Panel builders need a heater for closed switch cabinets. Unheated cabinets collect condensation on cold nights and frost in winter, and both damage relays and terminals. The product is an enclosure fan heater with its own adjustable thermostat: it warms the cabinet air and stirs it.

One fitter installs it, on a standard rail or bolted to a panel, air outlet upward. The fitter wires it, sets the temperature with a screwdriver and closes it. It then runs unattended for years. If its airflow fails, it must limit its own heat, and a separate cut-out must disconnect the heating. Cabinets often have no earth point nearby, so the unit must be safe without one.

| Need | Target or limit |
|---|---|
| Heat at 230 V, 20 °C air | at least 1000 W |
| Rise of the outlet air at 20 °C | at most 50 K |
| Cabinet air | 0 to 60 °C |
| Setting range | 0 to 60 °C |
| Difference between switching off and on | at most 10 K |
| Supply | 230 V, 50 Hz, behind a 10 A slow fuse |
| Protection | class II, IP20 |
| Surface path, live metal to touchable surface | at least 6.3 mm |
| Connection | 1.5 mm² wires, round cable 6 to 9 mm |
| Mounting | EN 60715 rail 35 x 7.5, or four M6 screws |
| Force to fit or release on the rail | at most 60 N |
| Width x depth x height | at most 180 x 200 x 135 mm |
| Mass | at most 1.4 kg |
| Volume | 20,000 a year |
| Factory cost | at most €30 |

## Design

## Finding room for the heat

I start with the air. I rate the heater at 1200 W, which leaves margin over 1000 W and draws 1200 / 230 = 5.2 A, well inside the 10 A fuse. A 120 x 38 mm axial fan moves 160 m³/h freely. Through a dense fin pack I expect about 70 m³/h, still to be tested. At the 1100 W I expect the fins to give off at that flow in a 20 °C cabinet, the air then warms by 1100 / (0.0194 m³/s x 1.2 x 1005) = 47 K. A 92 mm fan has 59 % of the area; at the same air speed the rise would be 80 K. So the 120 mm fan stays, and it sets a body 126 mm square.

The fan lies flat, the heater sits above it and the air leaves at the top. The controls need a box about 40 mm deep. Beside the body it would push the mounting ears from 160 to 200 mm across, over the 180 limit. Underneath, it would raise 119 mm to 159, over 135. In front, the depth comes to 182 mm, inside 200, and the fitter can reach the terminals and the dial. The box goes in front.

For the heat source I compare resistance wire with PTC chips. Wire keeps its power when the fan stalls and can glow. A PTC chip's resistance climbs near its Curie point, 220 °C here, so it throttles itself. Twelve chips of 100 W, three in each of four rods, give 1200 W.

The cheapest PTC pack has live fins. Without an earth I don't want live metal across the whole outlet, so each rod's chips and electrodes are wrapped in 0.2 mm of alumina-filled polyimide film inside an aluminium tube. The film costs temperature: 1200 W through eight faces of 84 x 15.6 mm is 114 kW/m², and 114,000 x 0.0002 / 0.46 = 50 K. I accept that. The sleeves stand 6.5 mm beyond the tubes at each end, and silicone blocks shut them.

The fin pitch sets the heat. At 1.5 mm, with 56 fins to a strip, I would expect 1250 W and a rise of 1250 / 23.4 = 53 K, over the 50 K allowed. From chips at 225 °C to the air's mean temperature, that path takes (225 - 20 - 27) / 1250 = 0.142 K/W: 50 / 1200 = 0.042 in the film and 0.100 beyond it. So I fold 51 fins at 1.65 mm. There is less area and the gaps grow from 1.3 to 1.45 mm, which raises the second part to about 0.100 x 56 / 51 x 1.45 / 1.3 = 0.122 K/W. The heat is then (225 - 20 - 23.5) / 0.164, or about 1100 W; in 0 °C air it reaches the rated 1200 W. The price is hotter fins: in 60 °C air they shed about 120 W less than the closer ones would, so the film drops 120 x 0.042 = 5 K less.

Two PPS-GF40 frames close on the tube ends and keep the hot metal off the duct. A deck under the pack forces the air through the fins, except for a small bleed that cools the cut-out. This is a bought 150 °C bimetal switch, screwed to a tongue of the outer fin plate. I estimate up to about 140 °C there with the fan running in 60 °C air, and about 167 °C with it stalled in a 0 °C cabinet. Only the heater passes through the cut-out, so after a trip the fan stays powered for as long as the thermostat is closed.

## A housing without an earth

Sheet steel would need an earth or a full liner. It is also heavy: the four body walls alone, 126 x 97 mm, weigh 0.38 kg in 1 mm steel against 0.14 kg in 2 mm plastic. That would lift a 1.2 kg heater to about 1.45 kg. I mould base, duct, grille and bracket in flame-retardant PA6-GF30, which also stands outlet air that may near 110 °C in a hot cabinet. The cover is PC.

The fan's metal frame is unearthed. It stands 2 mm off the inlet guard, and the two screws that touch it lie 10 mm deep in the front feet, behind plugs. The tightest place is the thermostat's live arm, 1 mm from the box's side wall and close to the cover seam. There the cover laps the base by 3.8 mm, so the way out is about 1.9 + 3.9 + 1.25 = 7 mm.

## A thermostat that works in microns

A plain bimetal contact parts slowly and would draw an arc at 5.2 A. An electronic one needs a supply, a sensor and a relay. I choose a bimetal blade with a horseshoe toggle spring, which snaps the silver contacts 0.6 mm apart.

The dial turns 300° for 60 K, or 5° per kelvin. Its spindle has a 0.5 mm pitch, so one kelvin is 0.5 x 5 / 360 = 0.007 mm. This number governs the whole stack. Leaves and arms are clamped between steatite rings, not plastic, which would creep. The frame is 2 mm steel. A ceramic pin passes the dial's movement to the live anchor leaf. An M2 trim screw behind the pin takes up the scatter of the stack when each unit is calibrated at 20 °C. Slots low and high in the cover bring cabinet air past the blade.

## Hanging it on the rail

The rear bracket has three hooks for the rail's upper lip. The weight, 12 N about 80 mm in front of the rail, pulls them with 12 x 80 / 35 = 27 N in all. Below, a sliding catch wedges behind the lower lip. Its leaf spring is 72 mm long and 4.2 x 0.8 mm in section: 48EI/L³ gives 4.4 N/mm, and I set it for about 14 N on the rail and 22 N fully drawn. Four slotted ears on the same bracket take the M6 screws.

## Making it at 20,000 a year

This volume pays for injection moulds and press tools. The base needs a slide, because its tray opens upward and its box forward. Leaves, arms, frame, electrodes and bus bars are stamped; the spindle is turned; contacts are cold-headed; ceramics are pressed or extruded and fired.

The €30 aim decides how many tools I allow. Both heater frames come from one mould and both thermostat arms from one die. Tapping screws run straight into plastic without inserts. Fan, chips, cut-out, screws, foot plugs and the thermostat's rivet, steel washer and disc spring are bought.

Each rod is built and flash-tested alone, then the pack is bonded in a jig and its bus bars are laser-welded. The thermostat is riveted and calibrated on the bench. The terminal block is staked into the base, the fan seated, the duct lowered and screwed from below, and the front feet plugged. The heater drops in, then cut-out and thermostat are fitted and wired. Grille, bracket, cable clamp and cover follow.

## Check against the brief

- Heat: to be tested. I expect about 1100 W at 20 °C. The chips are rated 12 x 100 = 1200 W, but their power follows the real airflow.
- Air rise: to be tested. I expect 1100 / (0.0194 x 1.2 x 1005) = 47 K against 50 with the fins at 1.65 mm; at 1.5 mm it would be 53 K. The band is narrow: at 70 m³/h the heat must lie between 1000 W and 50 x 23.4 = 1170 W, so a test must confirm the pitch before release. Fewer fins run hotter, so the cut-out's margin must be tested with them.
- Cabinet air, 0 to 60 °C: to be tested. The cut-out's margin of about 10 K in 60 °C air is the weak spot. The switch's own tolerance, still to be specified, comes off it; if it trips with the fan running, the bleed must grow.
- Setting range: the scale covers 0 to 60 °C; its accuracy is to be tested.
- Switching difference: about 8 K estimated; to be tested.
- Supply: to be tested for the cold inrush. The running current, 5.2 A, suits the 10 A slow fuse.
- Class II: to be tested. The thin film must pass the voltage test on every rod.
- IP20: met. The largest opening is the 10.5 mm cable entry, too small for the 12 mm test finger; guard gaps are 5.5 mm. Nothing keeps out dust or water.
- Surface path: met, about 7 mm at the thermostat arm against 6.3.
- Connection: met. Terminal bores are 3.4 mm, and the clamp screws still bite 7 mm over a 9 mm cable. Screwed right down, the clamp leaves about 2.5 mm, so it grips a 6 mm cable too.
- Mounting: met for both. The rail recess is 35.4 mm and the ear slots are over 7.5 mm wide.
- Rail force: 22 N estimated to draw the catch; fitting and release are to be tested.
- Size: met, 160 x 182 x 119 mm.
- Mass: met. The nominal figure is 1.2 kg; the parts as drawn add up to nearer 1.3, still under 1.4.
- Volume: the chosen processes suit 20,000 a year.
- Cost: not costed. Shared tools, bought standard parts and direct screwing serve it, but parts, labour and tools must be added up before release.
- Airflow failure: to be tested. With the fan stalled in a 0 °C cabinet I expect about 167 °C at the cut-out, which opens at 150.
- Years unattended: not shown. The life of the fan's bearings in 60 °C air, the thermostat's switching cycles and the ageing of the silicone bonds on 225 °C chips must be worked out, then tested.

One more limit: a 0.6 mm contact gap switches the load but doesn't isolate it, so service is done with the supply off.

design.py (build123d, millimetres) builds the pieces and their assembly, and ends with product, the parts list, where each made piece names the folder of its shop programs. Its other words: bodies: what moves as one, the first standing still; joins: how the copies of a body hold; joints: a tree, each at 0 in the pose drawn; after: joints that move first; holds_by: the pair that keeps a setting, or hand, or load; stops: copies that meet at the end of a range; springs: their two ends; order: each copy with the way it comes from, and how far; show: about six seconds of the product at work; stands: false if it is held, hung or bolted down; mounted: what a wall, door or bench holds; set: formed after fitting; flexes: a piece that bends as the hinge; bends: pressed aside as the other moves; in_place: wound, tied or threaded where it sits; yearly: how many are made in a year; spec: the ratings, loads, sizes and flows of such a product; tools: tool points with their payload; harnesses: wires and cables with their ends, holds and runs, cut to length. Part 1 of 2:

FILE: design.py
"""Enclosure fan heater, 230 V 1200 W, class II: PTC pack over an axial fan, snap thermostat, rail or screw mounting."""
from contextlib import contextmanager
from math import atan, cos, degrees, hypot, radians, sin, sqrt, tan

from build123d import *


# Z_ is a height above the floor, F_ a distance in front of the fan's axis, Y_ one behind it; _AT is (x, z) on the front, but (x, y) in plan for TIE_AT and BLEED_AT.
FRONT, SIDE = Plane.XZ, Plane.YZ
WALL, DRAFT, BLEND, PLAY = 2, 0.6, 0.5, 0.15
LEAN = tan(radians(DRAFT))

# Body
BODY, CORNER_R, SEAM_CHAMFER, LIP_T, LIP_H = 126, 1.5, 0.3, 0.9, 2
HALF, ROOM = BODY / 2, BODY - 2 * WALL
Z_FOOT, Z_BASE, Z_DUCT, Z_GRILLE, Z_TOP = 5.5, 16.5, 44.5, 93, 114
DUCT_MOUTH = ROOM - 2 * LEAN * (Z_GRILLE - Z_DUCT)
FOOT_D, FOOT_BORE, WELL_D, WELL_WALL = 10, 7.5, 9, 1.7
SCREW, SCREW_HOLE, PILOT, BOSS_D, Z_WELL, Z_PILOT = 3.5, 3.9, 2.8, 7.5, 88, 72
TIE_AT, TIE_D, TIE_W, TIE_T, TIE_H, PLUG_L = (48, 67.5), 6.5, 10, 3, 12.5, 6
GUARD_R, GUARD_GAP, GUARD_RINGS, GUARD_SPOKE = 56, 5.5, 5, 4
SLOTS, SLOT_PITCH, SLOT_W, SLOT_END, SLOT_SHORT, SPINE, CENTRE_PAD = 21, 5.5, 3.6, 57, 46, 2, 20
GRILLE_T, CROSS_PITCH, CROSS_SUNK, RIB = 3, 14.5, 1.8, 1.5

# Fan, 120 x 38 with holes on a 105 square
FAN, FAN_H, FAN_HOLES, FAN_HOLE, FAN_FLANGE, FAN_BORE, FAN_HUB = 120, 38, 105, 4.5, 4, 116, 54
FAN_LEAD, FAN_LEAD_HOLE, STAND_OFF = (-43.5, -55), 7, 2
Z_FLOOR, Z_FAN = Z_BASE + WALL, Z_BASE + WALL + STAND_OFF

# Heater pack: 70 m3/h through the fins carry off 1100 W at 20 C, the chips at 225 C
TUBES, TUBE_W, TUBE_H, TUBE_L, TUBE_WALL, TUBE_R = 4, 6, 20, 90, 1, 1.5
CHIPS, CHIP_L, CHIP_H, CHIP_T = 3, 28, 16, 3
FILM, SLEEVE_L, SEAL_T, ELECTRODE_T, ELECTRODE_H, TAG_W = 0.2, 103, 4, 0.3, 15.6, 3
FIN_T, FIN_H, FIN_PITCH, FINS, PLATE_T, BOND = 0.2, 8, 1.65, 51, 0.5, 0.1
BUS_L, BUS_W, BUS_T, F_BUS, BUS_HOLE, TAG_SLOT = 71.5, 6, 0.6, 52, 1.4, 0.5
SENSOR_T, SENSOR_R, SENSOR_COLLAR, BLEED_AT, BLEED = 1, 1, 1.1, (43.5, -53.5), (8, 10)
Z_PACK, CARRIER_W, CARRIER_L, CARRIER_H, CARRIER_WALL = 81, 99.2, 89.4, 14.5, 2.4
HOOD_W, HOOD_H, HOOD_WALL, F_HOOD, LEAD_SLOT = 78.6, 12, 1.5, 55.2, 2.4
PACK_L, TUBE_PITCH, BUS_RISE = CHIPS * CHIP_L, TUBE_W + 2 * FIN_H + PLATE_T + 4 * BOND, (ELECTRODE_H - TAG_W) / 2
PACK_W, Z_DECK, ELECTRODE_X = TUBES * TUBE_PITCH + PLATE_T, Z_PACK - CARRIER_H, (CHIP_T + ELECTRODE_T) / 2
CORE_T, SEAL_L = CHIP_T + 2 * ELECTRODE_T, (SLEEVE_L - PACK_L) / 2
TUBE_XS, SENSOR_X = [(k - (TUBES - 1) / 2) * TUBE_PITCH for k in range(TUBES)], PACK_W / 2 - PLATE_T

# Control box and cover: face and seam are arcs about one axis
BOX_W, BOX_H, BOX_TAPER, COVER_T, SKIRT_T = 122, 76, 2, 2.2, 1.25
LAP = 3.8  # the seam's lap is the class II barrier beside the thermostat's live leaves
Z_BOX, Z_STEP, F_WALL = Z_BASE + BOX_H / 2, 42, 65.5
F_FACE, F_SEAM, CROWN_R = 103, 81, 107
F_BOSS, F_HEAD, HEAD_WELL = 86, 99, 8
VENT_W, VENT_PITCH, HIGH_VENTS, LOW_VENTS, LOW_VENT_X = 2.4, 4.1, (59.5, 88), (24.5, 49.5), -6.2
BROW_X, BROW_Z, BROW_R, BROW_TILT = (-5.5, 27.5), 60, 6, 5
DIAL_AT, DISH_R, F_DISH, DISH_TILT, TICKS = (43, 33.5), 10, 99.9, 10.5, 13
WIRE_SLOT, Z_WIRE_SLOT = 5, 71
COMB_AT, COMB_PITCH, SMALL_COMB_AT, F_COMB = (14, 64.5), 5.6, (44, 49.5), 75
CLAMP_AT, CLAMP_SPAN, CLAMP_W, CLAMP_T, F_CLAMP, ENTRY_D = (-52.5, 34.5), 17, 7, 5, 78.5, 10.5
SMALL_SCREW, SMALL_HOLE, SMALL_PILOT = 2.9, 3.2, 2.3
LIMITER_AT, LIMITER_D, LIMITER_H, POST_W, POST_TURN = (41.5, 77.5), 15, 7, 3, 60
NOSE_D, F_NOSE, NOSE_STUD, NOSE_STUD_L, LUG_SPAN, LUG_H, FLOAT = 13, 57.5, 3, 5, 8, 3, 0.7
F_LIMITER, NOSE_DROP, NOSE_REACH = F_WALL + FLOAT, Z_PACK - LIMITER_AT[1], SENSOR_X + SENSOR_T - LIMITER_AT[0]

# Terminal strip; poles from below: live, neutral, heater, switched live
STRIP_AT, POLES, POLE_PITCH, CELL_L, CELL_W, PEG_D = (-21.5, 39), 4, 10, 20, 8, 2.5
F_STRIP, CELL_FLOOR, CELL_H, FUNNEL = 68, 1.2, 14.5, 8
INSERT_L, INSERT_W, INSERT_H, BORE_D, BORE_H = 15, 5, 8, 3.4, 3.2
CLAMP_SCREW_X, SET_SCREW_X, KEY_SLOT, KEY_RECESS = -4.5, 2.5, (4.5, 2), (6.4, 4.6)
POLE_SCREW, TERMINAL_SCREW_L, SET_SCREW_L, GRIPPED = 3, 8, 5, 1.5
POLE_ZS = [STRIP_AT[1] + (k - (POLES - 1) / 2) * POLE_PITCH for k in range(POLES)]
F_BORE = F_STRIP + CELL_FLOOR + BORE_H
F_TIP = F_BORE - BORE_D / 2 + GRIPPED

# Thermostat, differential 8 K; U_ is a distance from its stack rivet toward the dial
U_SPINDLE, LEAF_W, FRAME_T, F_FRAME = 20, 12, 2, 87
STACK_AT = (DIAL_AT[0] - U_SPINDLE, DIAL_AT[1])
TAB_W, ARM_T, TAB_REACH, TAB_ANGLE, DETENT_D, DETENT_BACK = 6.3, 0.8, 17, 25, 1.7, 4.3  # IEC 61210 tab 6.3 x 0.8
SPACER_D, SPACER_BORE, SPACER_T, SQUARE, SQUARE_R, RIVET_D, RIVET_HEAD, RIVET_T = 11, 8.8, 3, 6.5, 0.6, 4, 6, 0.4
BACKING_D, BACKING_HOLE, BACKING_T, DISC_HOLE, DISC_T = 12, 4.3, 1, 4.2, 0.6  # washer ISO 7093 and disc spring
ANCHOR_T, ANCHOR_W, BLADE_T, GAP, WINDOW_W, PIP_D, PIP_H = 0.6, 4.4, 0.4, 0.6, 6.4, 0.6, 0.3
KNIFE_W, KNIFE_ANGLE, KNIFE_DROP, ANCHOR_R, BLADE_R, SEAT_L, SEAT_W, SEAT_DEPTH = 2, 45, 0.7, 1.2, 0.4, 2.4, 0.8, 0.4
U_ROOT, U_KEY, U_ANCHOR, U_SEAT, U_WINDOW, U_CONTACT, U_END = SPACER_D / 2, 15, 23, 27.5, 29.2, 31.3, 34
CONTACT_D, CONTACT_EDGE, SHANK_HOLE, TAIL_D, TAIL_H = 3, 0.4, 1.6, 2.4, 0.4
TOGGLE_T, TOGGLE_W, TOGGLE_NECK, TOGGLE_ARM, TOGGLE_TIP, TOGGLE_LEAN = 0.4, 8, 4.4, 5.5, 1.2, 22
THREAD, THREAD_PITCH, THREAD_L, RELIEF_D, RELIEF_L, KNURL_D, SPINDLE_L = 4, 0.5, 5.3, 3.2, 1.1, 5, 11.5
PIN_D, PIN_L, PIN_BORE, PIN_DEPTH, PRELOAD, TRIM_D, TRIM_PITCH, TRIM_L = 2, 11, 2.15, 5.3, 0.12, 2, 0.4, 5
STOP_R, STOP_W, STOP_H, COLLAR_H, COIL_D, COIL_WIRE = 7, 4, 6.1, 0.8, 9, 0.9
DIAL_D, FLANGE_D, FLANGE_T, F_FLANGE, F_DIAL = 10, 17, 1.5, 94, 101.5
SWEEP, SCALE_START, POINTER = 300, 150, 115  # 0 to 60 C clockwise
F_FIXED_ARM = F_FRAME - SPACER_T - ARM_T
F_ANCHOR = F_FIXED_ARM - SPACER_T - ANCHOR_T
F_BLADE = F_ANCHOR - BLADE_T
WASHER_T = GAP + TAIL_H
F_STOP_ARM = F_BLADE - WASHER_T - ARM_T
F_STACK, F_SPINDLE, F_PIN = F_STOP_ARM - SPACER_T, F_FRAME - 0.4, F_ANCHOR + ANCHOR_T + PIP_H - PRELOAD
KNIFE_STEP = (ANCHOR_T + BLADE_T) / 2
TOGGLE_SPAN, TOGGLE_TILT = hypot(U_SEAT - U_ANCHOR, KNIFE_STEP), degrees(atan(KNIFE_STEP / (U_SEAT - U_ANCHOR)))
TOGGLE_R = (TOGGLE_SPAN / 2 + TOGGLE_ARM * sin(radians(TOGGLE_LEAN))) / cos(radians(TOGGLE_LEAN)) + SEAT_DEPTH
CONTACT_H, COIL_L = (F_FIXED_ARM - F_ANCHOR) / 2, F_FLANGE - F_FRAME - FRAME_T

# Bracket
BRACKET_W, WEB_W, BRACKET_T, Y_PLATE, Y_EAR, Y_BACK = 120, 135, 2.5, 71.5, 70, 78
Y_NECK, Y_LIP, Z_LIP, HEIGHT, Y_LUG, LUG_W = 66, 51, 115.5, 119.3, 47.5, 12.5
EAR_SPAN, EAR_RISE, EAR_W, EAR_H, EAR_R, EAR_SLOT = 145, 68, 15, 24, 7, (15.5, 7.5)  # slots for M6
Z_RAIL, Y_RAIL, WEB_H = 62.5, Y_PLATE + BRACKET_T, EAR_RISE + EAR_H
RECESS, RAIL_SLOT, HOOK_MOUTH, HOOK_REACH, LEDGE = 35.4, 1.1, 1.5, 2, 2  # foot for an EN 60715 rail 35 x 7.5
HOOK_W, HOOK_XS, STUD_W, STUD_BITE, Z_LUG_SEAT = 18, (-48, 0, 48), 3, 1.2, 3.2
CATCH_W, CATCH_T, CATCH_TRAVEL, CATCH_OVER, BARB_H, BARB_SLOT = 40, 3, 2.4, 0.8, 1.3, (0.9, 1.3)
Y_CATCH, Y_TOE, Z_TOE, Z_HEEL = 69, 54, 3, 11
LEAF_SPAN, LEAF_T, LEAF_R, LEAF_B, LEAF_SLOPE = 72, 0.8, 4, 4.2, 10
Z_HOOK, Z_LEDGE, Y_STUD = Z_RAIL + RECESS / 2, Z_RAIL - RECESS / 2, (FAN_HOLES + WELL_D) / 2 - 0.35
Z_CATCH, LEAF_RISE = Z_LEDGE + CATCH_OVER, LEAF_SPAN / 2 * tan(radians(LEAF_SLOPE))
Z_LEAF = Z_CATCH - CATCH_T - LEAF_T - LEAF_RISE + LEAF_R * (1 / cos(radians(LEAF_SLOPE)) - 1)


@contextmanager
def pad(start, end, draft=0, on=Plane.XY, blend=0, mode=Mode.ADD):
    """Sketch and extrude from one level of a plane to another; draft narrows it on the way, blend rounds its far edges."""
    with BuildSketch(mode=Mode.PRIVATE) as sketch:
        yield
    faces = [face if face.normal_at().Z > 0 else -face for face in sketch.sketch.faces()]
    solid = extrude(faces, abs(end - start), taper=draft, mode=Mode.PRIVATE)
    if blend:
        solid = solid.fillet(blend, solid.edges().group_by(Axis.Z)[-1])
    add(on.offset(start).location * (solid if end > start else solid.mirror(Plane.XY)), mode=mode)


def pocket(start, end, draft=0, on=Plane.XY, blend=0):
    return pad(start, end, draft, on, blend, Mode.SUBTRACT)


def outline(corners, mode=Mode.ADD):
    """A polygon of (x, y) or (x, y, corner radius)."""
    face = Face(Wire.make_polygon([corner[:2] for corner in corners]))
    for x, y, radius in (corner for corner in corners if len(corner) == 3):
        face = face.fillet_2d(radius, [face.vertices().sort_by_distance((x, y, 0))[0]])
    add(face if face.normal_at().Z > 0 else -face, mode=mode)


def mirrored(half):
    return half + [(x, -y, *radius) for x, y, *radius in reversed(half)]


def turned(x, y, angle):
    return x * cos(radians(angle)) - y * sin(radians(angle)), x * sin(radians(angle)) + y * cos(radians(angle))


def circles(d, *places):
    with Locations(*places):
        Circle(d / 2)


def bars(width, low, high, *xs):
    with Locations(*[(x, (low + high) / 2) for x in xs]):
        Rectangle(width, high - low)


def slots(width, low, high, *xs):
    with Locations(*[(x, (low + high) / 2) for x in xs]):
        SlotOverall(high - low, width, rotation=90)


def rim(width, depth, wall):
    RectangleRounded(width + 2 * wall, depth + 2 * wall, wall)
    Rectangle(width, depth, mode=Mode.SUBTRACT)


def front(at, f, turn=0):
    return FRONT.location * Pos(*at, f) * Rot(0, 0, turn)


CORNERS = [(x * FAN_HOLES / 2, y * FAN_HOLES / 2) for y in (-1, 1) for x in (-1, 1)]
TIES = [(side * TIE_AT[0], TIE_AT[1]) for side in (-1, 1)]
CLAMP_SCREWS = [(CLAMP_AT[0], CLAMP_AT[1] + side * CLAMP_SPAN / 2) for side in (-1, 1)]
EARS = [(x * EAR_SPAN / 2, Z_RAIL + z * EAR_RISE / 2) for x in (-1, 1) for z in (-1, 1)]
PEGS = [(STRIP_AT[0], STRIP_AT[1] + k * POLE_PITCH) for k in (-1, 0, 1)]

# Outlines of the flat stampings
TAB_HALF = [(U_ROOT, -TAB_W / 2, 0.5), (TAB_REACH, -TAB_W / 2, 1)]
TAB = [(*turned(x, y, 180 + TAB_ANGLE), radius) for x, y, radius in mirrored(TAB_HALF)]
ARM = [(U_END, -LEAF_W / 2, 2), (U_END, LEAF_W / 2, 2), (TAB[0][0], LEAF_W / 2, 4.5), *TAB, (-2, -LEAF_W / 2, 2)]
ARM_WINDOW = mirrored([(U_ROOT, -WINDOW_W / 2, 0.5), (U_WINDOW, -WINDOW_W / 2, 0.5)])
DETENT_AT = turned(TAB_REACH - DETENT_BACK, 0, 180 + TAB_ANGLE)
STACK_HOLE = mirrored([(-SQUARE / 2, -SQUARE / 2, SQUARE_R), (SQUARE / 2, -SQUARE / 2, SQUARE_R)])
BLADE = mirrored([(-LEAF_W / 2, -LEAF_W / 2, 5), (U_END, -LEAF_W / 2, 2)])
TOGGLE_LEG = [(0, -TOGGLE_W / 2), (TOGGLE_ARM - 2, -TOGGLE_NECK / 2, 1), (TOGGLE_ARM + TOGGLE_TIP, -TOGGLE_NECK / 2, 0.4)]
ELECTRODE = [(PACK_L / 2, -ELECTRODE_H / 2, 1), (PACK_L / 2, ELECTRODE_H / 2, 1), (-F_BUS - 2 * BUS_T, ELECTRODE_H / 2, 0.5),
             (-F_BUS - 2 * BUS_T, BUS_RISE - TAG_W / 2, 0.5), (-PACK_L / 2, BUS_RISE - TAG_W / 2, 1), (-PACK_L / 2, -ELECTRODE_H / 2, 1)]


def box_form(inset, reach):
    """The tapered control box, inset from its outside, out to the arc whose crown lies at reach."""
    with BuildPart() as form:
        with pad(HALF - 1, F_FACE + 1, BOX_TAPER, FRONT), Locations((0, Z_BOX)):
            RectangleRounded(BOX_W - 2 * inset, BOX_H - 2 * inset, 2)
        with pad(-HALF, HALF, on=SIDE, mode=Mode.INTERSECT):
            circles(2 * (CROWN_R - F_FACE + reach), (CROWN_R - F_FACE, Z_BOX))
    return form.part


def cable_entry(side):
    """A round hole on the seam, run out to the side toward which it leaves the mould."""
    with Locations((-F_CLAMP, CLAMP_AT[1])):
        outline(mirrored([(-side * ENTRY_D / 2, 0.2 - ENTRY_D / 2, ENTRY_D / 2 - 0.3), (side * 6, -0.2 - ENTRY_D / 2)]))


def make_base(staked=True):
    z_top, f_rim, f_strip_top = Z_BASE + BOX_H, F_SEAM + LAP, F_STRIP + CELL_H
    with BuildPart() as base:
        # Control box: rim with a lip for the cover, back wall stepped forward round the duct
        add(box_form(0, F_SEAM))
        add(box_form(SKIRT_T + PLAY, f_rim))
        with pocket(f_rim + 1, HALF, DRAFT, FRONT), Locations((0, Z_BOX)):
            RectangleRounded(BOX_W - 6, BOX_H - 6, 1)
        with pad(HALF - 1, F_WALL, on=FRONT):
            bars(BOX_W - WALL, Z_STEP, z_top - 1, 0)
        with pad(F_WALL, F_SEAM, DRAFT, FRONT):
            bars(4, Z_BOX - RIB / 2, Z_BOX + RIB / 2, *[side * (BOX_W / 2 - 4) for side in (-1, 1)])
        with pocket(F_SEAM, HALF, DRAFT, FRONT):
            slots(WIRE_SLOT, Z_WIRE_SLOT, Z_TOP, 0)
        with pocket(-HALF, CLAMP_AT[0], on=SIDE):
            cable_entry(-1)
        # Saddle of the cable clamp
        with pad(HALF, F_CLAMP, DRAFT, FRONT), Locations(CLAMP_AT), GridLocations(CLAMP_W - 2.5, 0, 2, 1):
            Rectangle(RIB, CLAMP_SPAN)
        with pocket(CLAMP_AT[0] - CLAMP_W / 2, CLAMP_AT[0] + CLAMP_W / 2, on=SIDE):
            circles(ENTRY_D, (-F_CLAMP - 1.5, CLAMP_AT[1]))
        # Bosses for cover, thermostat and clamp
        for places, foot, top, d, pilot in (([(0, Z_BOX)], F_WALL, F_BOSS, BOSS_D, PILOT),
                                            ([STACK_AT], HALF, F_STACK - BACKING_T - RIVET_T, BOSS_D, SMALL_PILOT),
                                            (CLAMP_SCREWS, HALF, F_CLAMP, CLAMP_W, SMALL_PILOT)):
            with pad(foot, top, DRAFT, FRONT):
                circles(d, *places)
            with pocket(top, foot, DRAFT, FRONT):
                circles(pilot, *places)
        # Ribs bear the thermostat's washer, and a key enters the window of its rear arm
        with pad(HALF, F_STACK - BACKING_T, DRAFT, FRONT), Locations(STACK_AT), PolarLocations(BACKING_D / 2, 4):
            Rectangle(2.7, RIB, align=(Align.MAX, Align.CENTER))
        with pad(HALF, F_STOP_ARM + ARM_T, DRAFT, FRONT), Locations((STACK_AT[0] + U_KEY, STACK_AT[1])):
            Rectangle(WALL, WINDOW_W)
        # Bed and pegs of the terminal strip; the middle peg is heat-staked
        with pad(HALF, F_STRIP, DRAFT, FRONT), Locations(STRIP_AT), GridLocations(7, 0, 3, 1):
            Rectangle(RIB, (POLES - 1) * POLE_PITCH + INSERT_W)
        with pad(HALF, F_STRIP, DRAFT, FRONT):
            circles(PEG_D + 1, *PEGS)
        with pad(F_STRIP, f_strip_top, DRAFT, FRONT):
            circles(PEG_D, *PEGS)
        with pad(f_strip_top, f_strip_top + (1 if staked else 2.7), on=FRONT):
            circles(3.6 if staked else 2.2, STRIP_AT)
        # Wire combs
        with pad(F_WALL, F_COMB, DRAFT, FRONT):
            with Locations(COMB_AT), GridLocations(0, COMB_PITCH, 1, 5):
                SlotOverall(COMB_PITCH - 1.6, RIB, rotation=90)
            with Locations(SMALL_COMB_AT), GridLocations(4.4, 0, 3, 1):
                SlotOverall(2.8, RIB)
        # The limiter floats in its hole, between three posts
        with pocket(F_WALL, HALF, DRAFT, FRONT):
            circles(NOSE_D + 2 * FLOAT, LIMITER_AT)
        with pad(F_WALL, F_LIMITER + LIMITER_H + 1, DRAFT, FRONT), Locations(LIMITER_AT):
            with PolarLocations((LIMITER_D + RIB) / 2 + FLOAT, 3, POST_TURN):
                Rectangle(RIB, POST_W)
        # Room for the duct behind the box
        with pocket(-HALF, HALF, on=SIDE):
            outline([(0, Z_DUCT), (0, Z_TOP), (-HALF - PLAY - LEAN * (Z_TOP - Z_DUCT), Z_TOP), (-HALF - PLAY, Z_DUCT)])
        # Tray with the inlet guard
        with pad(Z_DUCT, Z_BASE, DRAFT):
            RectangleRounded(BODY, BODY, CORNER_R)
        with pocket(Z_DUCT, Z_FLOOR, DRAFT, blend=BLEND):
            RectangleRounded(ROOM, ROOM, 1)
        with pad(Z_DUCT, Z_DUCT + LIP_H):
            rim(ROOM, ROOM, LIP_T)
        with pocket(Z_BASE, Z_FLOOR):
            for k in range(GUARD_RINGS):
                Circle(GUARD_R - k * (GUARD_GAP + WALL))
                Circle(GUARD_R - k * (GUARD_GAP + WALL) - GUARD_GAP, mode=Mode.SUBTRACT)
            for angle in range(0, 180, 45):
                Rectangle(BODY, GUARD_SPOKE, rotation=angle, mode=Mode.SUBTRACT)
        with pad(Z_BASE, Z_FOOT, DRAFT, blend=BLEND):
            circles(FOOT_D, *CORNERS)
        # The fan's unearthed frame stands off the guard: in front on screws in plugged feet, behind on pegs over blind feet
        for d, top, places in ((FOOT_D + 1.5, Z_FAN, CORNERS[:2]), (BOSS_D, Z_FAN, CORNERS[2:]), (FAN_HOLE - 0.5, Z_FAN + 3, CORNERS[2:])):
            with pad(Z_FLOOR, top, DRAFT):
                circles(d, *places)
        with pocket(Z_FOOT, Z_FLOOR, DRAFT):
            circles(FOOT_BORE, *CORNERS[:2])
            circles(PILOT, *CORNERS[2:])
        with pocket(Z_FLOOR, Z_FAN):
            circles(SCREW_HOLE, *CORNERS[:2])
        # Behind the rear wall two tabs are screwed to the duct
        with pad(Z_DUCT, Z_DUCT - TIE_T, DRAFT):
            bars(TIE_W, HALF - 1, TIE_AT[1] + TIE_D / 2, -TIE_AT[0], TIE_AT[0])
        with pocket(Z_DUCT - TIE_T, Z_DUCT, DRAFT):
            circles(SMALL_HOLE, *TIES)
    return base.part


def make_foot_plug():
    with BuildPart() as plug:
        with pad(0, PLUG_L, DRAFT):
            Circle(FOOT_BORE / 2 + 0.04)
        with pocket(PLUG_L, RIB, DRAFT):
            Circle(FOOT_BORE / 2 - 1)
    return plug.part


def make_duct():
    with BuildPart() as duct:
        with pad(Z_DUCT, Z_GRILLE, DRAFT):
            RectangleRounded(BODY, BODY, CORNER_R + 0.5)
        chamfer(duct.edges().group_by(Axis.Z)[-1], SEAM_CHAMFER)
        with pocket(Z_DUCT, Z_DECK - WALL, DRAFT, blend=BLEND):
            RectangleRounded(ROOM, ROOM, 1)
        with pocket(Z_DUCT, Z_DUCT + LIP_H + PLAY):
            RectangleRounded(ROOM + 2 * (LIP_T + PLAY), ROOM + 2 * (LIP_T + PLAY), LIP_T + PLAY)
        with pocket(Z_GRILLE, Z_DECK, DRAFT, blend=BLEND):
            RectangleRounded(DUCT_MOUTH, DUCT_MOUTH, 1)
        with pad(Z_GRILLE, Z_GRILLE + LIP_H):
            rim(DUCT_MOUTH, DUCT_MOUTH, LIP_T)
        # The deck sends the air through the fins; a bleed cools the limiter as long as the fan runs
        with pocket(Z_DECK - WALL, Z_DECK):
            RectangleRounded(PACK_W, PACK_L, 1)
            circles(FAN_LEAD_HOLE, FAN_LEAD)
            with Locations(BLEED_AT):
                RectangleRounded(*BLEED, 2)
        with pad(Z_DECK, Z_DECK + LIP_H):
            rim(CARRIER_W + PLAY, CARRIER_L + PLAY, RIB)
        for root, end, floor in ((Z_DECK, Z_WELL, Z_PILOT + 1), (Z_DECK - WALL, Z_FAN + FAN_H, Z_PILOT - 1)):
            with pad(root, end, DRAFT):
                circles(BOSS_D, *CORNERS)
            with pocket(end, floor, DRAFT):
                circles(PILOT, *CORNERS)
        with pad(Z_DUCT, Z_DUCT + TIE_H, DRAFT):
            circles(TIE_D, *TIES)
            bars(WALL, HALF - 0.5, TIE_AT[1], -TIE_AT[0], TIE_AT[0])
        with pocket(Z_DUCT, Z_DUCT + TIE_H - RIB, DRAFT):
            circles(SMALL_PILOT, *TIES)
        # Notches for the leads and the limiter
        for x, width, low in ((0, WIRE_SLOT, Z_WIRE_SLOT), (LIMITER_AT[0], NOSE_D + 2 * FLOAT, LIMITER_AT[1] - NOSE_D / 2 - FLOAT)):
            with pocket(HALF - 4, HALF, on=FRONT), Locations(Pos(x, low) * Rot(0, 0, 90)):
                outline(mirrored([(0, -width / 2, width / 2 - 0.5), (30, -width / 2 - 0.5)]))
    return duct.part


def make_grille():
    z_under = Z_TOP - GRILLE_T
    with BuildPart() as grille:
        with pad(Z_GRILLE, Z_TOP, DRAFT, blend=BLEND):
            RectangleRounded(BODY, BODY, CORNER_R)
        with pocket(Z_GRILLE, z_under, DRAFT, blend=BLEND):
            RectangleRounded(DUCT_MOUTH, DUCT_MOUTH, 1)
        with pocket(Z_GRILLE, Z_GRILLE + LIP_H + PLAY):
            RectangleRounded(DUCT_MOUTH + 2 * (LIP_T + PLAY), DUCT_MOUTH + 2 * (LIP_T + PLAY), LIP_T + PLAY)
        with pocket(Z_TOP, z_under, 2):
            for k in range(-(SLOTS // 2), SLOTS // 2 + 1):
                near = sqrt(((CENTRE_PAD + SLOT_W) / 2) ** 2 - (k * SLOT_PITCH) ** 2) - SLOT_W / 2 if abs(k) <= 2 else SPINE / 2
                far = SLOT_SHORT if abs(k) * SLOT_PITCH > SLOT_SHORT else SLOT_END
                slots(SLOT_W, near, far, k * SLOT_PITCH)
                slots(SLOT_W, -far, -near, k * SLOT_PITCH)
        with pad(Z_TOP - CROSS_SUNK, z_under - 1), Locations(*[(0, k * CROSS_PITCH) for k in (-3, -2, -1, 1, 2, 3)]):
            Rectangle(ROOM, RIB)
        # A tab shuts the top of the wire slot
        with pad(Z_GRILLE, Z_GRILLE - 3, DRAFT):
            bars(WIRE_SLOT + 2 * PLAY, -HALF, -DUCT_MOUTH / 2 - LIP_T - PLAY, 0)
        # Ribs keep the heater in its seat
        with pad(z_under, Z_PACK + CARRIER_H + PLAY, DRAFT):
            for low, high in ((PACK_L / 2, ROOM / 2), (-ROOM / 2, -PACK_L / 2)):
                bars(RIB, low, high, -4.5 * SLOT_PITCH, 4.5 * SLOT_PITCH)
        with pad(z_under, Z_WELL, 1):
            circles(WELL_D + 2 * WELL_WALL, *CORNERS)
        with pocket(Z_TOP, Z_WELL + WALL, 1, blend=BLEND):
            circles(WELL_D, *CORNERS)
        with pocket(Z_WELL, Z_WELL + WALL):
            circles(SCREW_HOLE, *CORNERS)
    return grille.part


def make_cover():
    dish_floor = Plane(front(DIAL_AT, F_DISH) * Rot(DISH_TILT, 0, 0))

    def dish(grow):
        with BuildPart() as form:
            with pad(F_FACE + 1, F_FLANGE, 5, FRONT):
                slots(2 * (DISH_R + grow) + 1, DIAL_AT[1] - DISH_R - grow - 0.5, Z_BOX + DISH_R, DIAL_AT[0])
            split(bisect_by=dish_floor.offset(-grow))
        return form.part

    with BuildPart() as room:
        add(box_form(COVER_T, F_FACE - COVER_T))
        fillet(room.faces().sort_by(Axis.Y)[0].edges(), BLEND)
        add(dish(WALL), mode=Mode.SUBTRACT)
    with BuildPart() as brow:
        with pad(F_FACE - 1, F_FACE + 1, on=FRONT):
            outline([(BROW_X[0], Z_BOX - 4), (BROW_X[1], Z_BOX - 4), (BROW_X[1], BROW_Z), (BROW_X[0], BROW_Z, BROW_R)])
        split(bisect_by=Plane(front((0, Z_BOX - 1.5), F_FACE) * Rot(BROW_TILT, 0, 0)), keep=Keep.BOTTOM)
    with BuildPart() as cover:
        add(box_form(0, F_FACE))
        fillet(cover.faces().sort_by(Axis.Y)[0].edges(), BLEND)
        add([room.part, box_form(-1, F_SEAM), box_form(SKIRT_T, F_SEAM + LAP + PLAY), dish(0)], mode=Mode.SUBTRACT)
        add(brow.part)
        # Tongue that shuts the wire slot
        with pad(F_SEAM - 7.5, HALF + 0.3, DRAFT, FRONT):
            bars(WIRE_SLOT - 0.5, Z_BASE + BOX_H - 2, Z_BASE + BOX_H - 0.45, 0)
        with pocket(-HALF, CLAMP_AT[0], on=SIDE):
            cable_entry(1)
        # Screw well and its pillar
        with pad(F_FACE - 1, F_HEAD - WALL, 1, FRONT):
            circles(HEAD_WELL + 3, (0, Z_BOX))
        with pad(F_HEAD - WALL, F_BOSS, 1, FRONT):
            circles(BOSS_D, (0, Z_BOX))
        with pocket(F_FACE + 1, F_HEAD, 2, FRONT):
            circles(HEAD_WELL, (0, Z_BOX))
        with pocket(F_BOSS, F_HEAD, DRAFT, FRONT):
            circles(SCREW_HOLE + 0.2, (0, Z_BOX))
        with pocket(F_FACE + 1, F_FLANGE, 1, FRONT):
            slots(VENT_W, *HIGH_VENTS, *[DIAL_AT[0] + k * VENT_PITCH for k in range(-2, 3)])
            for k in range(9):
                slots(VENT_W, LOW_VENTS[0], LOW_VENTS[1] - (2.2 if k in (1, 2) else 0), LOW_VENT_X + k * VENT_PITCH)
            circles(DIAL_D + 0.8, DIAL_AT)
        # A tick every 5 K
        with pocket(1, -0.25, on=dish_floor):
            for k in range(TICKS):
                with Locations(Rot(0, 0, SCALE_START - k * SWEEP / (TICKS - 1)) * Pos(DIAL_D / 2 + 1.4, 0)):
                    Rectangle(1 if k % 2 else 2, 0.6, align=(Align.MIN, Align.CENTER))
    return cover.part


def lug_pockets():
    near, far = (FAN_HOLES - FOOT_BORE) / 2 - 0.2, BRACKET_W / 2 - WALL
    with Locations((0, near)), GridLocations(near + far, 0, 2, 1):
        RectangleRounded(far - near, Y_EAR - WALL - near, FOOT_BORE / 2, align=(Align.CENTER, Align.MIN))


def hook_windows():
    bars(HOOK_W, Z_HOOK - HOOK_REACH, Z_HOOK, *HOOK_XS)


def stud_windows():
    bars(STUD_W + 1, Z_TOP - STUD_BITE - 0.5, Z_LIP + 0.4, -FAN_HOLES / 2, FAN_HOLES / 2)


def make_bracket():
    z_low, z_high = Z_RAIL - WEB_H / 2, Z_RAIL + WEB_H / 2
    edge, waist, tip = BRACKET_W / 2, (EAR_RISE - EAR_H) / 2, (EAR_SPAN + EAR_W) / 2
    half_web = [(Z_FOOT, -edge, 1), (z_low, -edge, 1), (z_low, -tip, EAR_R), (Z_RAIL - waist, -tip, EAR_R),
                (Z_RAIL - waist, -WEB_W / 2, 3), (Z_RAIL + waist, -WEB_W / 2, 3), (Z_RAIL + waist, -tip, EAR_R), (z_high, -tip, EAR_R)]
    with BuildPart() as bracket:
        # Lip over the grille and lugs under the rear feet
        with pad(-edge, edge, on=SIDE):
            outline([(Y_PLATE, z_high - BRACKET_T), (Y_PLATE, z_high), (Y_EAR, z_high), (Y_EAR, HEIGHT),
                     (Y_LIP + 4, HEIGHT - 0.2, 8), (Y_LIP, Z_LIP + 1.2), (Y_LIP, Z_LIP + 0.2), (Y_NECK, Z_LIP),
                     (Y_NECK, z_high - BRACKET_T + 0.1)])
            outline([(Y_EAR, 0), (Y_EAR, Z_FOOT), (Y_PLATE, Z_FOOT), (Y_PLATE, Z_FOOT + BRACKET_T),
                     (Y_NECK, Z_FOOT + BRACKET_T - 0.1), (Y_NECK, Z_FOOT + 0.1), (Y_LUG, Z_FOOT - 0.1), (Y_LUG, 0)])
        with pad(0, HEIGHT, mode=Mode.INTERSECT):
            outline([(edge, Y_PLATE), (-edge, Y_PLATE), (0.3 - edge, Y_LUG, 3.4), (edge - 0.3, Y_LUG, 3.4)])
        with pocket(0, Z_BASE), Locations(Rot(0, 0, 90)):
            outline(mirrored([(Y_LUG - 1, LUG_W - edge - 7), (Y_LUG + 1.5, LUG_W - edge, 5), (Y_NECK, LUG_W - edge + 0.3)]))
        with pocket(0, Z_LUG_SEAT, 1):
            lug_pockets()
        with pocket(Z_LUG_SEAT, Z_BASE):
            circles(SCREW_HOLE, *CORNERS[2:])
        # Studs snap into the grille's rear screw wells
        for x, y in CORNERS[2:]:
            with pad(x - STUD_W / 2, x + STUD_W / 2, on=SIDE):
                outline([(Y_STUD, Z_LIP + 1), (y - 0.5, Z_LIP + 1), (y - 0.5, Z_TOP + 1),
                         (Y_STUD - 1.5, Z_TOP - STUD_BITE), (Y_STUD, Z_TOP - STUD_BITE)])
        with pocket(-Y_EAR, -Y_STUD, DRAFT, FRONT):
            stud_windows()
        # Ribs back the body, seat the rail spring and guide the catch
        with pad(-Y_PLATE, -HALF - PLAY, DRAFT, FRONT):
            for side in (-1, 1):
                bars(WALL, Z_FOOT + 1, z_high - 0.5, side * (edge - 1.2), side * (LEAF_SPAN / 2 + 1.6))
        with pad(-Y_PLATE, -HALF - 0.5, DRAFT, FRONT):
            bars(6, Z_LEAF - WALL, Z_LEAF, *[side * (LEAF_SPAN / 2 - 1.5) for side in (-1, 1)])
        with pad(-Y_PLATE, -Y_CATCH, on=FRONT):
            bars(RIB, Z_BASE, Z_CATCH, *[side * ((CATCH_W + RIB) / 2 + 0.2) for side in (-1, 1)])
        # Plate and ears
        with pad(-Y_PLATE, -Y_RAIL, on=FRONT), Locations(Rot(0, 0, 90)):
            outline(mirrored(half_web))
        for start, end in ((Y_PLATE, Y_EAR), (Y_RAIL, Y_BACK)):
            with pad(-start, -end, 2, FRONT), Locations(*EARS):
                RectangleRounded(EAR_W, EAR_H, EAR_R)
        for end, mouth, draft in ((Y_BACK, 1, 3), (Y_PLATE, 2.5, 45)):
            with pocket(-Y_EAR, -end, draft, FRONT), Locations(*EARS):
                SlotOverall(EAR_SLOT[0] + mouth, EAR_SLOT[1] + mouth, rotation=90)
        # Rail foot: three tapered hooks, each over a window; the lower ledges are short, so that it tilts on and off
        with pad(-Y_RAIL, -Y_BACK, DRAFT, FRONT):
            bars(BRACKET_W, Z_HOOK, Z_HOOK + BRACKET_T, 0)
        with pad(-Y_RAIL, -Y_RAIL - LEDGE, DRAFT, FRONT, blend=1):
            bars(edge - CATCH_W / 2 - 0.5, Z_LEDGE - BRACKET_T, Z_LEDGE, *[side * (edge + CATCH_W / 2 + 0.5) / 2 for side in (-1, 1)])
        for x in HOOK_XS:
            with pad(x - HOOK_W / 2, x + HOOK_W / 2, on=SIDE):
                outline([(Y_RAIL + RAIL_SLOT, Z_HOOK), (Y_RAIL + HOOK_MOUTH, Z_HOOK - HOOK_REACH),
                         (Y_BACK - 0.3, Z_HOOK - HOOK_REACH), (Y_BACK - 0.3, Z_HOOK + 1), (Y_RAIL + RAIL_SLOT, Z_HOOK + 1)])
        with pocket(-Y_PLATE, -Y_RAIL, on=FRONT):
            hook_windows()
            bars(CATCH_W + 0.4, Z_CATCH - CATCH_T - CATCH_TRAVEL, Z_CATCH, 0)
    return bracket.part


def make_rail_catch():
    """The rail's lower lip pushes its ramp aside and is wedged by its barb; a finger or screwdriver on its toe draws it down"""
    y_back, y_front, y_nose, y_lip = Y_PLATE - 0.05, HALF + 2 * PLAY, Y_BACK - PLAY, Y_CATCH - LEAF_B - 2 * PLAY
    y_root, y_tip = (Y_RAIL + slot for slot in BARB_SLOT)
    z_neck, z_runner, z_tip, t = Z_CATCH - CATCH_T, Z_BASE + 2 * CATCH_TRAVEL, Z_CATCH + BARB_H, BRACKET_T
    with BuildPart() as catch:
        with pad(0, CATCH_W / 2, DRAFT, SIDE):
            nose = [(y_back, z_neck), (y_nose, z_neck), (y_nose, Z_LEDGE + 0.2), (y_tip + 0.25, z_tip), (y_tip, z_tip), (y_root, Z_CATCH)]
            spring_seat = [(y_front, Z_CATCH), (y_front, z_neck - LEAF_T), (y_lip, z_neck - LEAF_T), (y_lip, z_neck), (Y_CATCH, z_neck)]
            runner = [(Y_CATCH, z_runner + WALL), (y_front, z_runner + WALL), (y_front, z_runner), (Y_CATCH, z_runner)]
            toe = [(Y_CATCH, Z_HEEL + t, 1), (y_front - t, Z_HEEL + t, 2), (y_front - t, Z_TOE + t, 1), (Y_TOE, Z_TOE + t + 1, 1),
                   (Y_TOE, Z_TOE), (y_front, Z_TOE, 2), (y_front, Z_HEEL, 1), (y_back, Z_HEEL)]
            outline(nose + spring_seat + runner + toe)
        mirror(about=SIDE)
    return catch.part


def make_rail_spring():
    """A bowed leaf: its ends lie on the bracket, its crown lifts the catch"""
    with BuildPart() as spring:
        with pad(0, LEAF_B, on=FRONT):
            dx, dz = turned(0, LEAF_T, -LEAF_SLOPE)
            outline([(-LEAF_SPAN / 2, 0), (0, LEAF_RISE, LEAF_R), (LEAF_SPAN / 2, 0), (LEAF_SPAN / 2 + dx, dz),
                     (0, LEAF_RISE + LEAF_T / cos(radians(LEAF_SLOPE)), LEAF_R + LEAF_T), (-LEAF_SPAN / 2 - dx, dz)])
    return spring.part


def make_cable_clamp():
    with BuildPart() as clamp:
        with pad(0, CLAMP_T, 2):
            SlotCenterToCenter(CLAMP_SPAN, CLAMP_W + 0.5, rotation=90)
        with pocket(CLAMP_T, CLAMP_T - 0.6, 5):
            Circle(2.2)
        with pad(0, -1.2, 10):
            Rectangle(RIB, CLAMP_W)
        with pocket(0, CLAMP_T):
            circles(SMALL_HOLE, (0, -CLAMP_SPAN / 2), (0, CLAMP_SPAN / 2))
    return clamp.part


def make_fan_frame():
    with BuildPart() as frame:
        for z in (0, FAN_H - FAN_FLANGE):
            with pad(z, z + FAN_FLANGE):
                RectangleRounded(FAN, FAN, 6)
        with pad(0, FAN_H):
            Circle(FAN / 2 - 0.5)
            circles(BOSS_D, *CORNERS)
        with pocket(0, FAN_H):
            Circle(FAN_BORE / 2)
            circles(FAN_HOLE, *CORNERS)
        with pad(FAN_H - FAN_FLANGE, FAN_H):
            Circle(FAN_HUB / 2)
            for angle in (45, 135):
                Rectangle(FAN, 5, rotation=angle)
        with pad(10, FAN_H):
            Circle(FAN_HUB / 2 - 4)
    return frame.part


def make_impeller():
    with BuildPart() as blade:
        for radius, chord, angle in ((FAN_HUB / 2 - 5, 32, 52), (FAN_BORE / 2, 52, 28)):
            with BuildSketch(SIDE.offset(radius)), Locations((0, 17.5)):
                Rectangle(chord, 1.5, rotation=-angle)
        loft()
    with BuildPart() as impeller:
        with pad(3, FAN_H - FAN_FLANGE - 1):
            Circle(FAN_HUB / 2)
        with PolarLocations(0, 5):
            add(blade.part)
        with pad(0, FAN_H, mode=Mode.INTERSECT):
            Circle(FAN_BORE / 2 - 1.5)
        with pocket(9.9, FAN_H):
            Circle(FAN_HUB / 2 - 3.9)
    return impeller.part


def carrier_notches():
    """Cuts the notches for the tubes, the sensor plate's tongue and the lead."""
    tongue_x, half = SENSOR_X + SENSOR_T / 2, CARRIER_L / 2
    notches = [(x, TUBE_W + 2 * PLAY, TUBE_H / 2 + BOND, -HALF, half + 1) for x in TUBE_XS]
    notches += [(side * tongue_x, SENSOR_T + 4 * PLAY, NOSE_D / 2 - side * NOSE_DROP + 2 * PLAY, PACK_L / 2, HALF) for side in (-1, 1)]
    for x, width, depth, start, end in notches + [(0, LEAD_SLOT, BUS_RISE + LEAD_SLOT / 2, F_BUS, HALF)]:
        with pocket(start, end, on=FRONT):
            outline([(x - width / 2 - PLAY, 0), (x + width / 2 + PLAY, 0), (x + width / 2, depth), (x - width / 2, depth)])


def make_carrier():
    """One of two like frames that close on the tube ends and keep the heat off the duct; their hoods box in the bus bars"""
    with BuildPart() as carrier:
        with pad(0, CARRIER_H, DRAFT):
            RectangleRounded(CARRIER_W, CARRIER_L, 1)
        with pad(0, HOOD_H, DRAFT, blend=BLEND):
            bars(HOOD_W, -F_HOOD, -PACK_L / 2, 0)
        with pocket(CARRIER_H, 0, DRAFT):
            Rectangle(CARRIER_W - 2 * (CARRIER_WALL - PLAY), CARRIER_L - 2 * (CARRIER_WALL - PLAY))
        with pocket(0, HOOD_H - HOOD_WALL, DRAFT):
            bars(HOOD_W - 2 * HOOD_WALL, HOOD_WALL - F_HOOD, -CARRIER_L / 2, 0)
        # Two slotted ribs hold the bar
        with pad(HOOD_H - HOOD_WALL, BUS_RISE, DRAFT):
            bars(RIB, 1 - F_HOOD, 1 - CARRIER_L / 2, -TUBE_PITCH, TUBE_PITCH)
        with pocket(BUS_RISE, BUS_RISE + BUS_W / 2 + 2 * PLAY, 3), Locations((0, -F_BUS - BUS_T / 2)):
            Rectangle(BUS_L, BUS_T + 0.8)
        carrier_notches()
    return carrier.part


def make_tube(width=TUBE_W):
    with BuildPart() as tube:
        with pad(-TUBE_L / 2, TUBE_L / 2, on=FRONT):
            RectangleRounded(width, TUBE_H, TUBE_R)
            RectangleRounded(width - 2 * TUBE_WALL, TUBE_H - 2 * TUBE_WALL, TUBE_R - TUBE_WALL, mode=Mode.SUBTRACT)
    return tube.part


def make_sleeve():
    """Film, wound tight on the chips, their electrodes and the end seals."""
    with BuildPart() as sleeve:
        with pad(-SLEEVE_L / 2, SLEEVE_L / 2, on=FRONT):
            RectangleRounded(CORE_T + 2 * FILM, CHIP_H + 2 * FILM, 0.1 + FILM)
            RectangleRounded(CORE_T, CHIP_H, 0.1, mode=Mode.SUBTRACT)
    return sleeve.part


def make_end_seal():
    """A soft block, squeezed by the wrap, that shuts the sleeve's end; in front the tags bed into it"""
    with BuildPart() as seal:
        with pad(0, SEAL_T):
            RectangleRounded(SEAL_L, CHIP_H + FILM, 0.5)
    return seal.part


def make_chip():
    with BuildPart() as chip:
        Box(CHIP_T, CHIP_L, CHIP_H)
    return chip.part


def make_electrode():
    with BuildPart() as electrode:
        with pad(0, ELECTRODE_T):
            outline(ELECTRODE)
    return electrode.part


def make_bus_bar():
    with BuildPart() as bar:
        with pad(0, BUS_T):
            with Locations((ELECTRODE_X, 0)):
                RectangleRounded(BUS_L, BUS_W, 1)
            Circle(BUS_HOLE / 2, mode=Mode.SUBTRACT)
            with Locations(*[(x + ELECTRODE_X, 0) for x in TUBE_XS]):
                SlotCenterToCenter(TAG_W, TAG_SLOT, rotation=90, mode=Mode.SUBTRACT)
    return bar.part


def make_fin_strip():
    """The folds are square"""
    with BuildPart() as strip:
        with pad(0, -TUBE_H, on=FRONT):
            bars(FIN_T, 0, FIN_H, *[k * FIN_PITCH for k in range(FINS)])
            bars(FIN_PITCH, FIN_H - FIN_T, FIN_H, *[(k + 0.5) * FIN_PITCH for k in range(0, FINS - 1, 2)])
            bars(FIN_PITCH, 0, FIN_T, *[(k + 0.5) * FIN_PITCH for k in range(1, FINS - 1, 2)])
    return strip.part


def make_fin_plate():
    with BuildPart() as plate:
        with pad(0, PLATE_T):
            RectangleRounded(PACK_L, TUBE_H, 0.5)
    return plate.part


def sensor_outline(end):
    low, high = -NOSE_DROP - NOSE_D / 2, -NOSE_DROP + NOSE_D / 2
    return [(-PACK_L / 2, low, 0.5), (end, low), (end, high), (PACK_L / 2, high, 0.5), (PACK_L / 2, TUBE_H / 2, 0.5), (-PACK_L / 2, TUBE_H / 2, 0.5)]


def make_sensor_plate():
    """The outer fin plate. The limiter screws into its tongue: up to about 140 C in the fan's bleed, over 160 C once the fan stops"""
    top, f_back = NOSE_REACH + NOSE_D / 2, F_NOSE - SENSOR_T
    with BuildPart() as plate:
        with pad(-TUBE_H / 2, TUBE_H / 2, on=FRONT):
            outline([(-PACK_L / 2, 0), (F_NOSE, 0, SENSOR_R + SENSOR_T), (F_NOSE, top), (f_back, top),
                     (f_back, SENSOR_T, SENSOR_R), (-PACK_L / 2, SENSOR_T)])
        with pad(0, top, mode=Mode.INTERSECT):
            outline(sensor_outline(F_NOSE))
        with pad(f_back, f_back - SENSOR_COLLAR, on=SIDE):
            circles(NOSE_STUD + SENSOR_T, (-NOSE_DROP, NOSE_REACH))
        with pocket(F_NOSE, f_back - SENSOR_COLLAR, on=SIDE):
            circles(NOSE_STUD, (-NOSE_DROP, NOSE_REACH))
    return plate.part


def make_limiter():
    nose = F_NOSE - F_LIMITER
    with BuildPart() as limiter:
        for d, start, end in ((NOSE_STUD, nose - NOSE_STUD_L, nose), (NOSE_D, nose, 0), (LIMITER_D, 0, LIMITER_H)):
            with pad(start, end):
                Circle(d / 2)
        with pad(LIMITER_H, LIMITER_H + LUG_H), GridLocations(0, LUG_SPAN, 1, 2):
            Rectangle(3, 0.5)
    return limiter.part


def terminal_tunnels(mode):
    """A tunnel for each insert, with a channel in its roof into which the set screw backs until the bore is clear."""
    poles = [z - STRIP_AT[1] for z in POLE_ZS]
    with pad(CELL_L / 2, -INSERT_L / 2, DRAFT, SIDE, mode=mode):
        bars(INSERT_W + 0.6, CELL_FLOOR - 0.2, CELL_FLOOR + INSERT_H + 0.3, *poles)
    with pad(CELL_L / 2, SET_SCREW_X - POLE_SCREW / 2 - 0.4, DRAFT, SIDE, mode=mode):
        bars(POLE_SCREW + 0.8, INSERT_H, CELL_FLOOR + BORE_H + BORE_D / 2 + SET_SCREW_L + 0.2, *poles)


def terminal_funnels():
    circles(BORE_D + 1, *[(z - STRIP_AT[1], CELL_FLOOR + BORE_H) for z in POLE_ZS])


def make_terminal_body():
    with BuildPart() as body:
        with pad(0, CELL_H, DRAFT), GridLocations(0, POLE_PITCH, 1, POLES):
            RectangleRounded(CELL_L, CELL_W, 0.6)
        with pad(0, CELL_H, DRAFT):
            Rectangle(PEG_D + 2.5, (POLES - 1) * POLE_PITCH)
        with pocket(0, CELL_H, DRAFT), GridLocations(0, POLE_PITCH, 1, POLES - 1):
            Circle(PEG_D / 2 + 0.1)
        terminal_tunnels(Mode.SUBTRACT)
        with pocket(-CELL_L / 2, -INSERT_L / 2, FUNNEL, SIDE):
            terminal_funnels()
        with pocket(CELL_H, CELL_FLOOR + INSERT_H + 0.1, DRAFT), GridLocations(0, POLE_PITCH, 1, POLES):
            circles(5.8, (CLAMP_SCREW_X, 0))
        for size, floor in ((KEY_RECESS, CELL_H - 1.5), (KEY_SLOT, CELL_FLOOR + INSERT_H + 0.1)):
            with pocket(CELL_H, floor, DRAFT), Locations((SET_SCREW_X + 0.4, 0)), GridLocations(0, POLE_PITCH, 1, POLES):
                Rectangle(*size)
    return body.part


def make_terminal_insert():
    with BuildPart() as insert:
        with pad(0, INSERT_H):
            Rectangle(INSERT_L, INSERT_W)
        with pocket(-INSERT_L, INSERT_L, on=SIDE):
            circles(BORE_D, (0, BORE_H))
        with pocket(INSERT_H, BORE_H):
            circles(POLE_SCREW, (CLAMP_SCREW_X, 0), (SET_SCREW_X, 0))
    return insert.part


def frame_outline(end):
    shoulder = U_SPINDLE + STOP_R - FRAME_T - 0.6
    return mirrored([(-LEAF_W / 2, -LEAF_W / 2, 5), (shoulder, -LEAF_W / 2, 3), (shoulder, -STOP_W / 2, 0.6), (end, -STOP_W / 2)])


def make_thermostat_frame():
    stop = U_SPINDLE + STOP_R
    with BuildPart() as frame:
        with pad(-LEAF_W / 2, LEAF_W / 2, on=FRONT):
            outline([(-LEAF_W, 0), (stop + FRAME_T, 0, 2 * FRAME_T), (stop + FRAME_T, STOP_H), (stop, STOP_H),
                     (stop, FRAME_T, FRAME_T), (-LEAF_W, FRAME_T)])
        with pad(0, STOP_H, mode=Mode.INTERSECT):
            outline(frame_outline(stop + FRAME_T))
        with pad(FRAME_T, FRAME_T + COLLAR_H):
            circles(THREAD + FRAME_T, (U_SPINDLE, 0))
        with pocket(0, STOP_H):
            outline(STACK_HOLE)
            circles(THREAD, (U_SPINDLE, 0))
    return frame.part


def leaf(thickness, shape, windows=(), holes=()):
    """Adds a flat stamping; its square hole keys it on the stack bush."""
    with pad(0, thickness):
        outline(shape)
        for window in (STACK_HOLE, *windows):
            outline(window, Mode.SUBTRACT)
    for d, at in holes:
        with pocket(0, thickness):
            circles(d, at)

def tongue(u, way, thickness, radius):
    """Where the bend of a tongue begins and the flat beyond it, for a knife edge at u, KNIFE_DROP behind the leaf's middle plane."""
    s, c, outer = sin(radians(KNIFE_ANGLE)), cos(radians(KNIFE_ANGLE)), radius + thickness
    flat = (KNIFE_DROP + thickness / 2 - outer * (1 - c)) / s
    return u - way * (outer * s + flat * c), flat


def knife_edge(u, way, thickness, radius):
    """Adds a tongue that is bent back, so that one sharp corner leads and the toggle rocks on that line alone; returns its root."""
    (start, flat), outer = tongue(u, way, thickness, radius), radius + thickness
    with pad(-KNIFE_W / 2, KNIFE_W / 2, on=Plane((start, 0, -radius), (way, 0, 0), (0, -way, 0))):
        outline([(0, 0), turned(0, 2 * outer, -KNIFE_ANGLE), (0, 2 * outer)])
        Circle(outer, mode=Mode.INTERSECT)
        Circle(radius, mode=Mode.SUBTRACT)
        outline([turned(x, y, -KNIFE_ANGLE) for x, y in ((0, radius), (flat, radius), (flat, outer), (0, outer))])
    return start


def blade_window(end):
    return mirrored([(U_ROOT, -WINDOW_W / 2, 0.5), (U_WINDOW, -WINDOW_W / 2, 0.5), (U_WINDOW, -KNIFE_W / 2, 0.3), (end, -KNIFE_W / 2)])


def anchor_outline(end):
    return mirrored([(-U_ROOT, -U_ROOT, 5), (U_ROOT, -U_ROOT, 2), (U_ROOT, -ANCHOR_W / 2, 0.8), (U_SPINDLE - 0.5, -ANCHOR_W / 2, 0.5),
                     (U_SPINDLE + 1, -KNIFE_W / 2, 0.5), (end, -KNIFE_W / 2)])


def make_contact_arm():
    """In front it carries the fixed contact; turned over, behind, it feeds the blade and stops it."""
    with BuildPart() as arm:
        leaf(ARM_T, ARM, [ARM_WINDOW], [(SHANK_HOLE, (U_CONTACT, 0)), (DETENT_D, DETENT_AT)])
    return arm.part


def make_bimetal_blade():
    with BuildPart() as blade:
        root = knife_edge(U_SEAT, -1, BLADE_T, BLADE_R)
        leaf(BLADE_T, BLADE, [blade_window(root)], [(SHANK_HOLE, (U_CONTACT, 0))])
    return blade.part


def make_anchor_leaf():
    with BuildPart() as anchor:
        root = knife_edge(U_ANCHOR, 1, ANCHOR_T, ANCHOR_R)
        leaf(ANCHOR_T, anchor_outline(root))
        for face, mode in ((ANCHOR_T, Mode.ADD), (0, Mode.SUBTRACT)):
            with pad(face, face + PIP_H, 45, mode=mode):
                circles(PIP_D + 2 * PIP_H, (U_SPINDLE, 0))
    return anchor.part


def make_toggle_spring():
    """A horseshoe, squeezed by 2.3 mm to 10.5 N. Its legs lean, so the front corner of each embossed seat is a V that faces its knife edge"""
    with BuildPart() as leg:
        with pad(0, TOGGLE_T):
            outline(mirrored(TOGGLE_LEG))
        for face, mode in ((TOGGLE_T, Mode.ADD), (0, Mode.SUBTRACT)):
            with pad(face, face + SEAT_DEPTH, 45, mode=mode), Locations((TOGGLE_ARM - SEAT_W / 2, 0)):
                Rectangle(SEAT_W + 2 * SEAT_DEPTH, SEAT_L + 2 * SEAT_DEPTH)
    with BuildPart() as spring:
        with pad(-TOGGLE_W / 2, TOGGLE_W / 2, on=FRONT):
            Circle(TOGGLE_R)
            Circle(TOGGLE_R - TOGGLE_T, mode=Mode.SUBTRACT)
            outline([(0, 0), turned(2 * TOGGLE_R, 0, TOGGLE_LEAN), (0, 2 * TOGGLE_R), turned(-2 * TOGGLE_R, 0, -TOGGLE_LEAN)], Mode.SUBTRACT)
        with PolarLocations(0, 2):
            add(Rot(0, -90 - TOGGLE_LEAN, 0) * Pos(0, 0, -TOGGLE_R) * leg.part)
    return spring.part


def make_ring(outer, inner, height):
    with BuildPart() as ring:
        with pad(0, height):
            Circle(outer / 2)
            Circle(inner / 2, mode=Mode.SUBTRACT)
    return ring.part


def make_spacer():
    return make_ring(SPACER_D, SPACER_BORE, SPACER_T)


def make_stack_bush():
    """It keys the leaves to the frame, and ends half way through it, clear of the rivet's grip"""
    with BuildPart() as bush:
        with pad(0, F_FRAME + FRAME_T / 2 - F_STACK):
            RectangleRounded(SQUARE - PLAY, SQUARE - PLAY, SQUARE_R)
            Circle(RIVET_D / 2 + 0.1, mode=Mode.SUBTRACT)
    return bush.part


def make_gap_washer():
    return make_ring(SPACER_D, SPACER_BORE, WASHER_T)
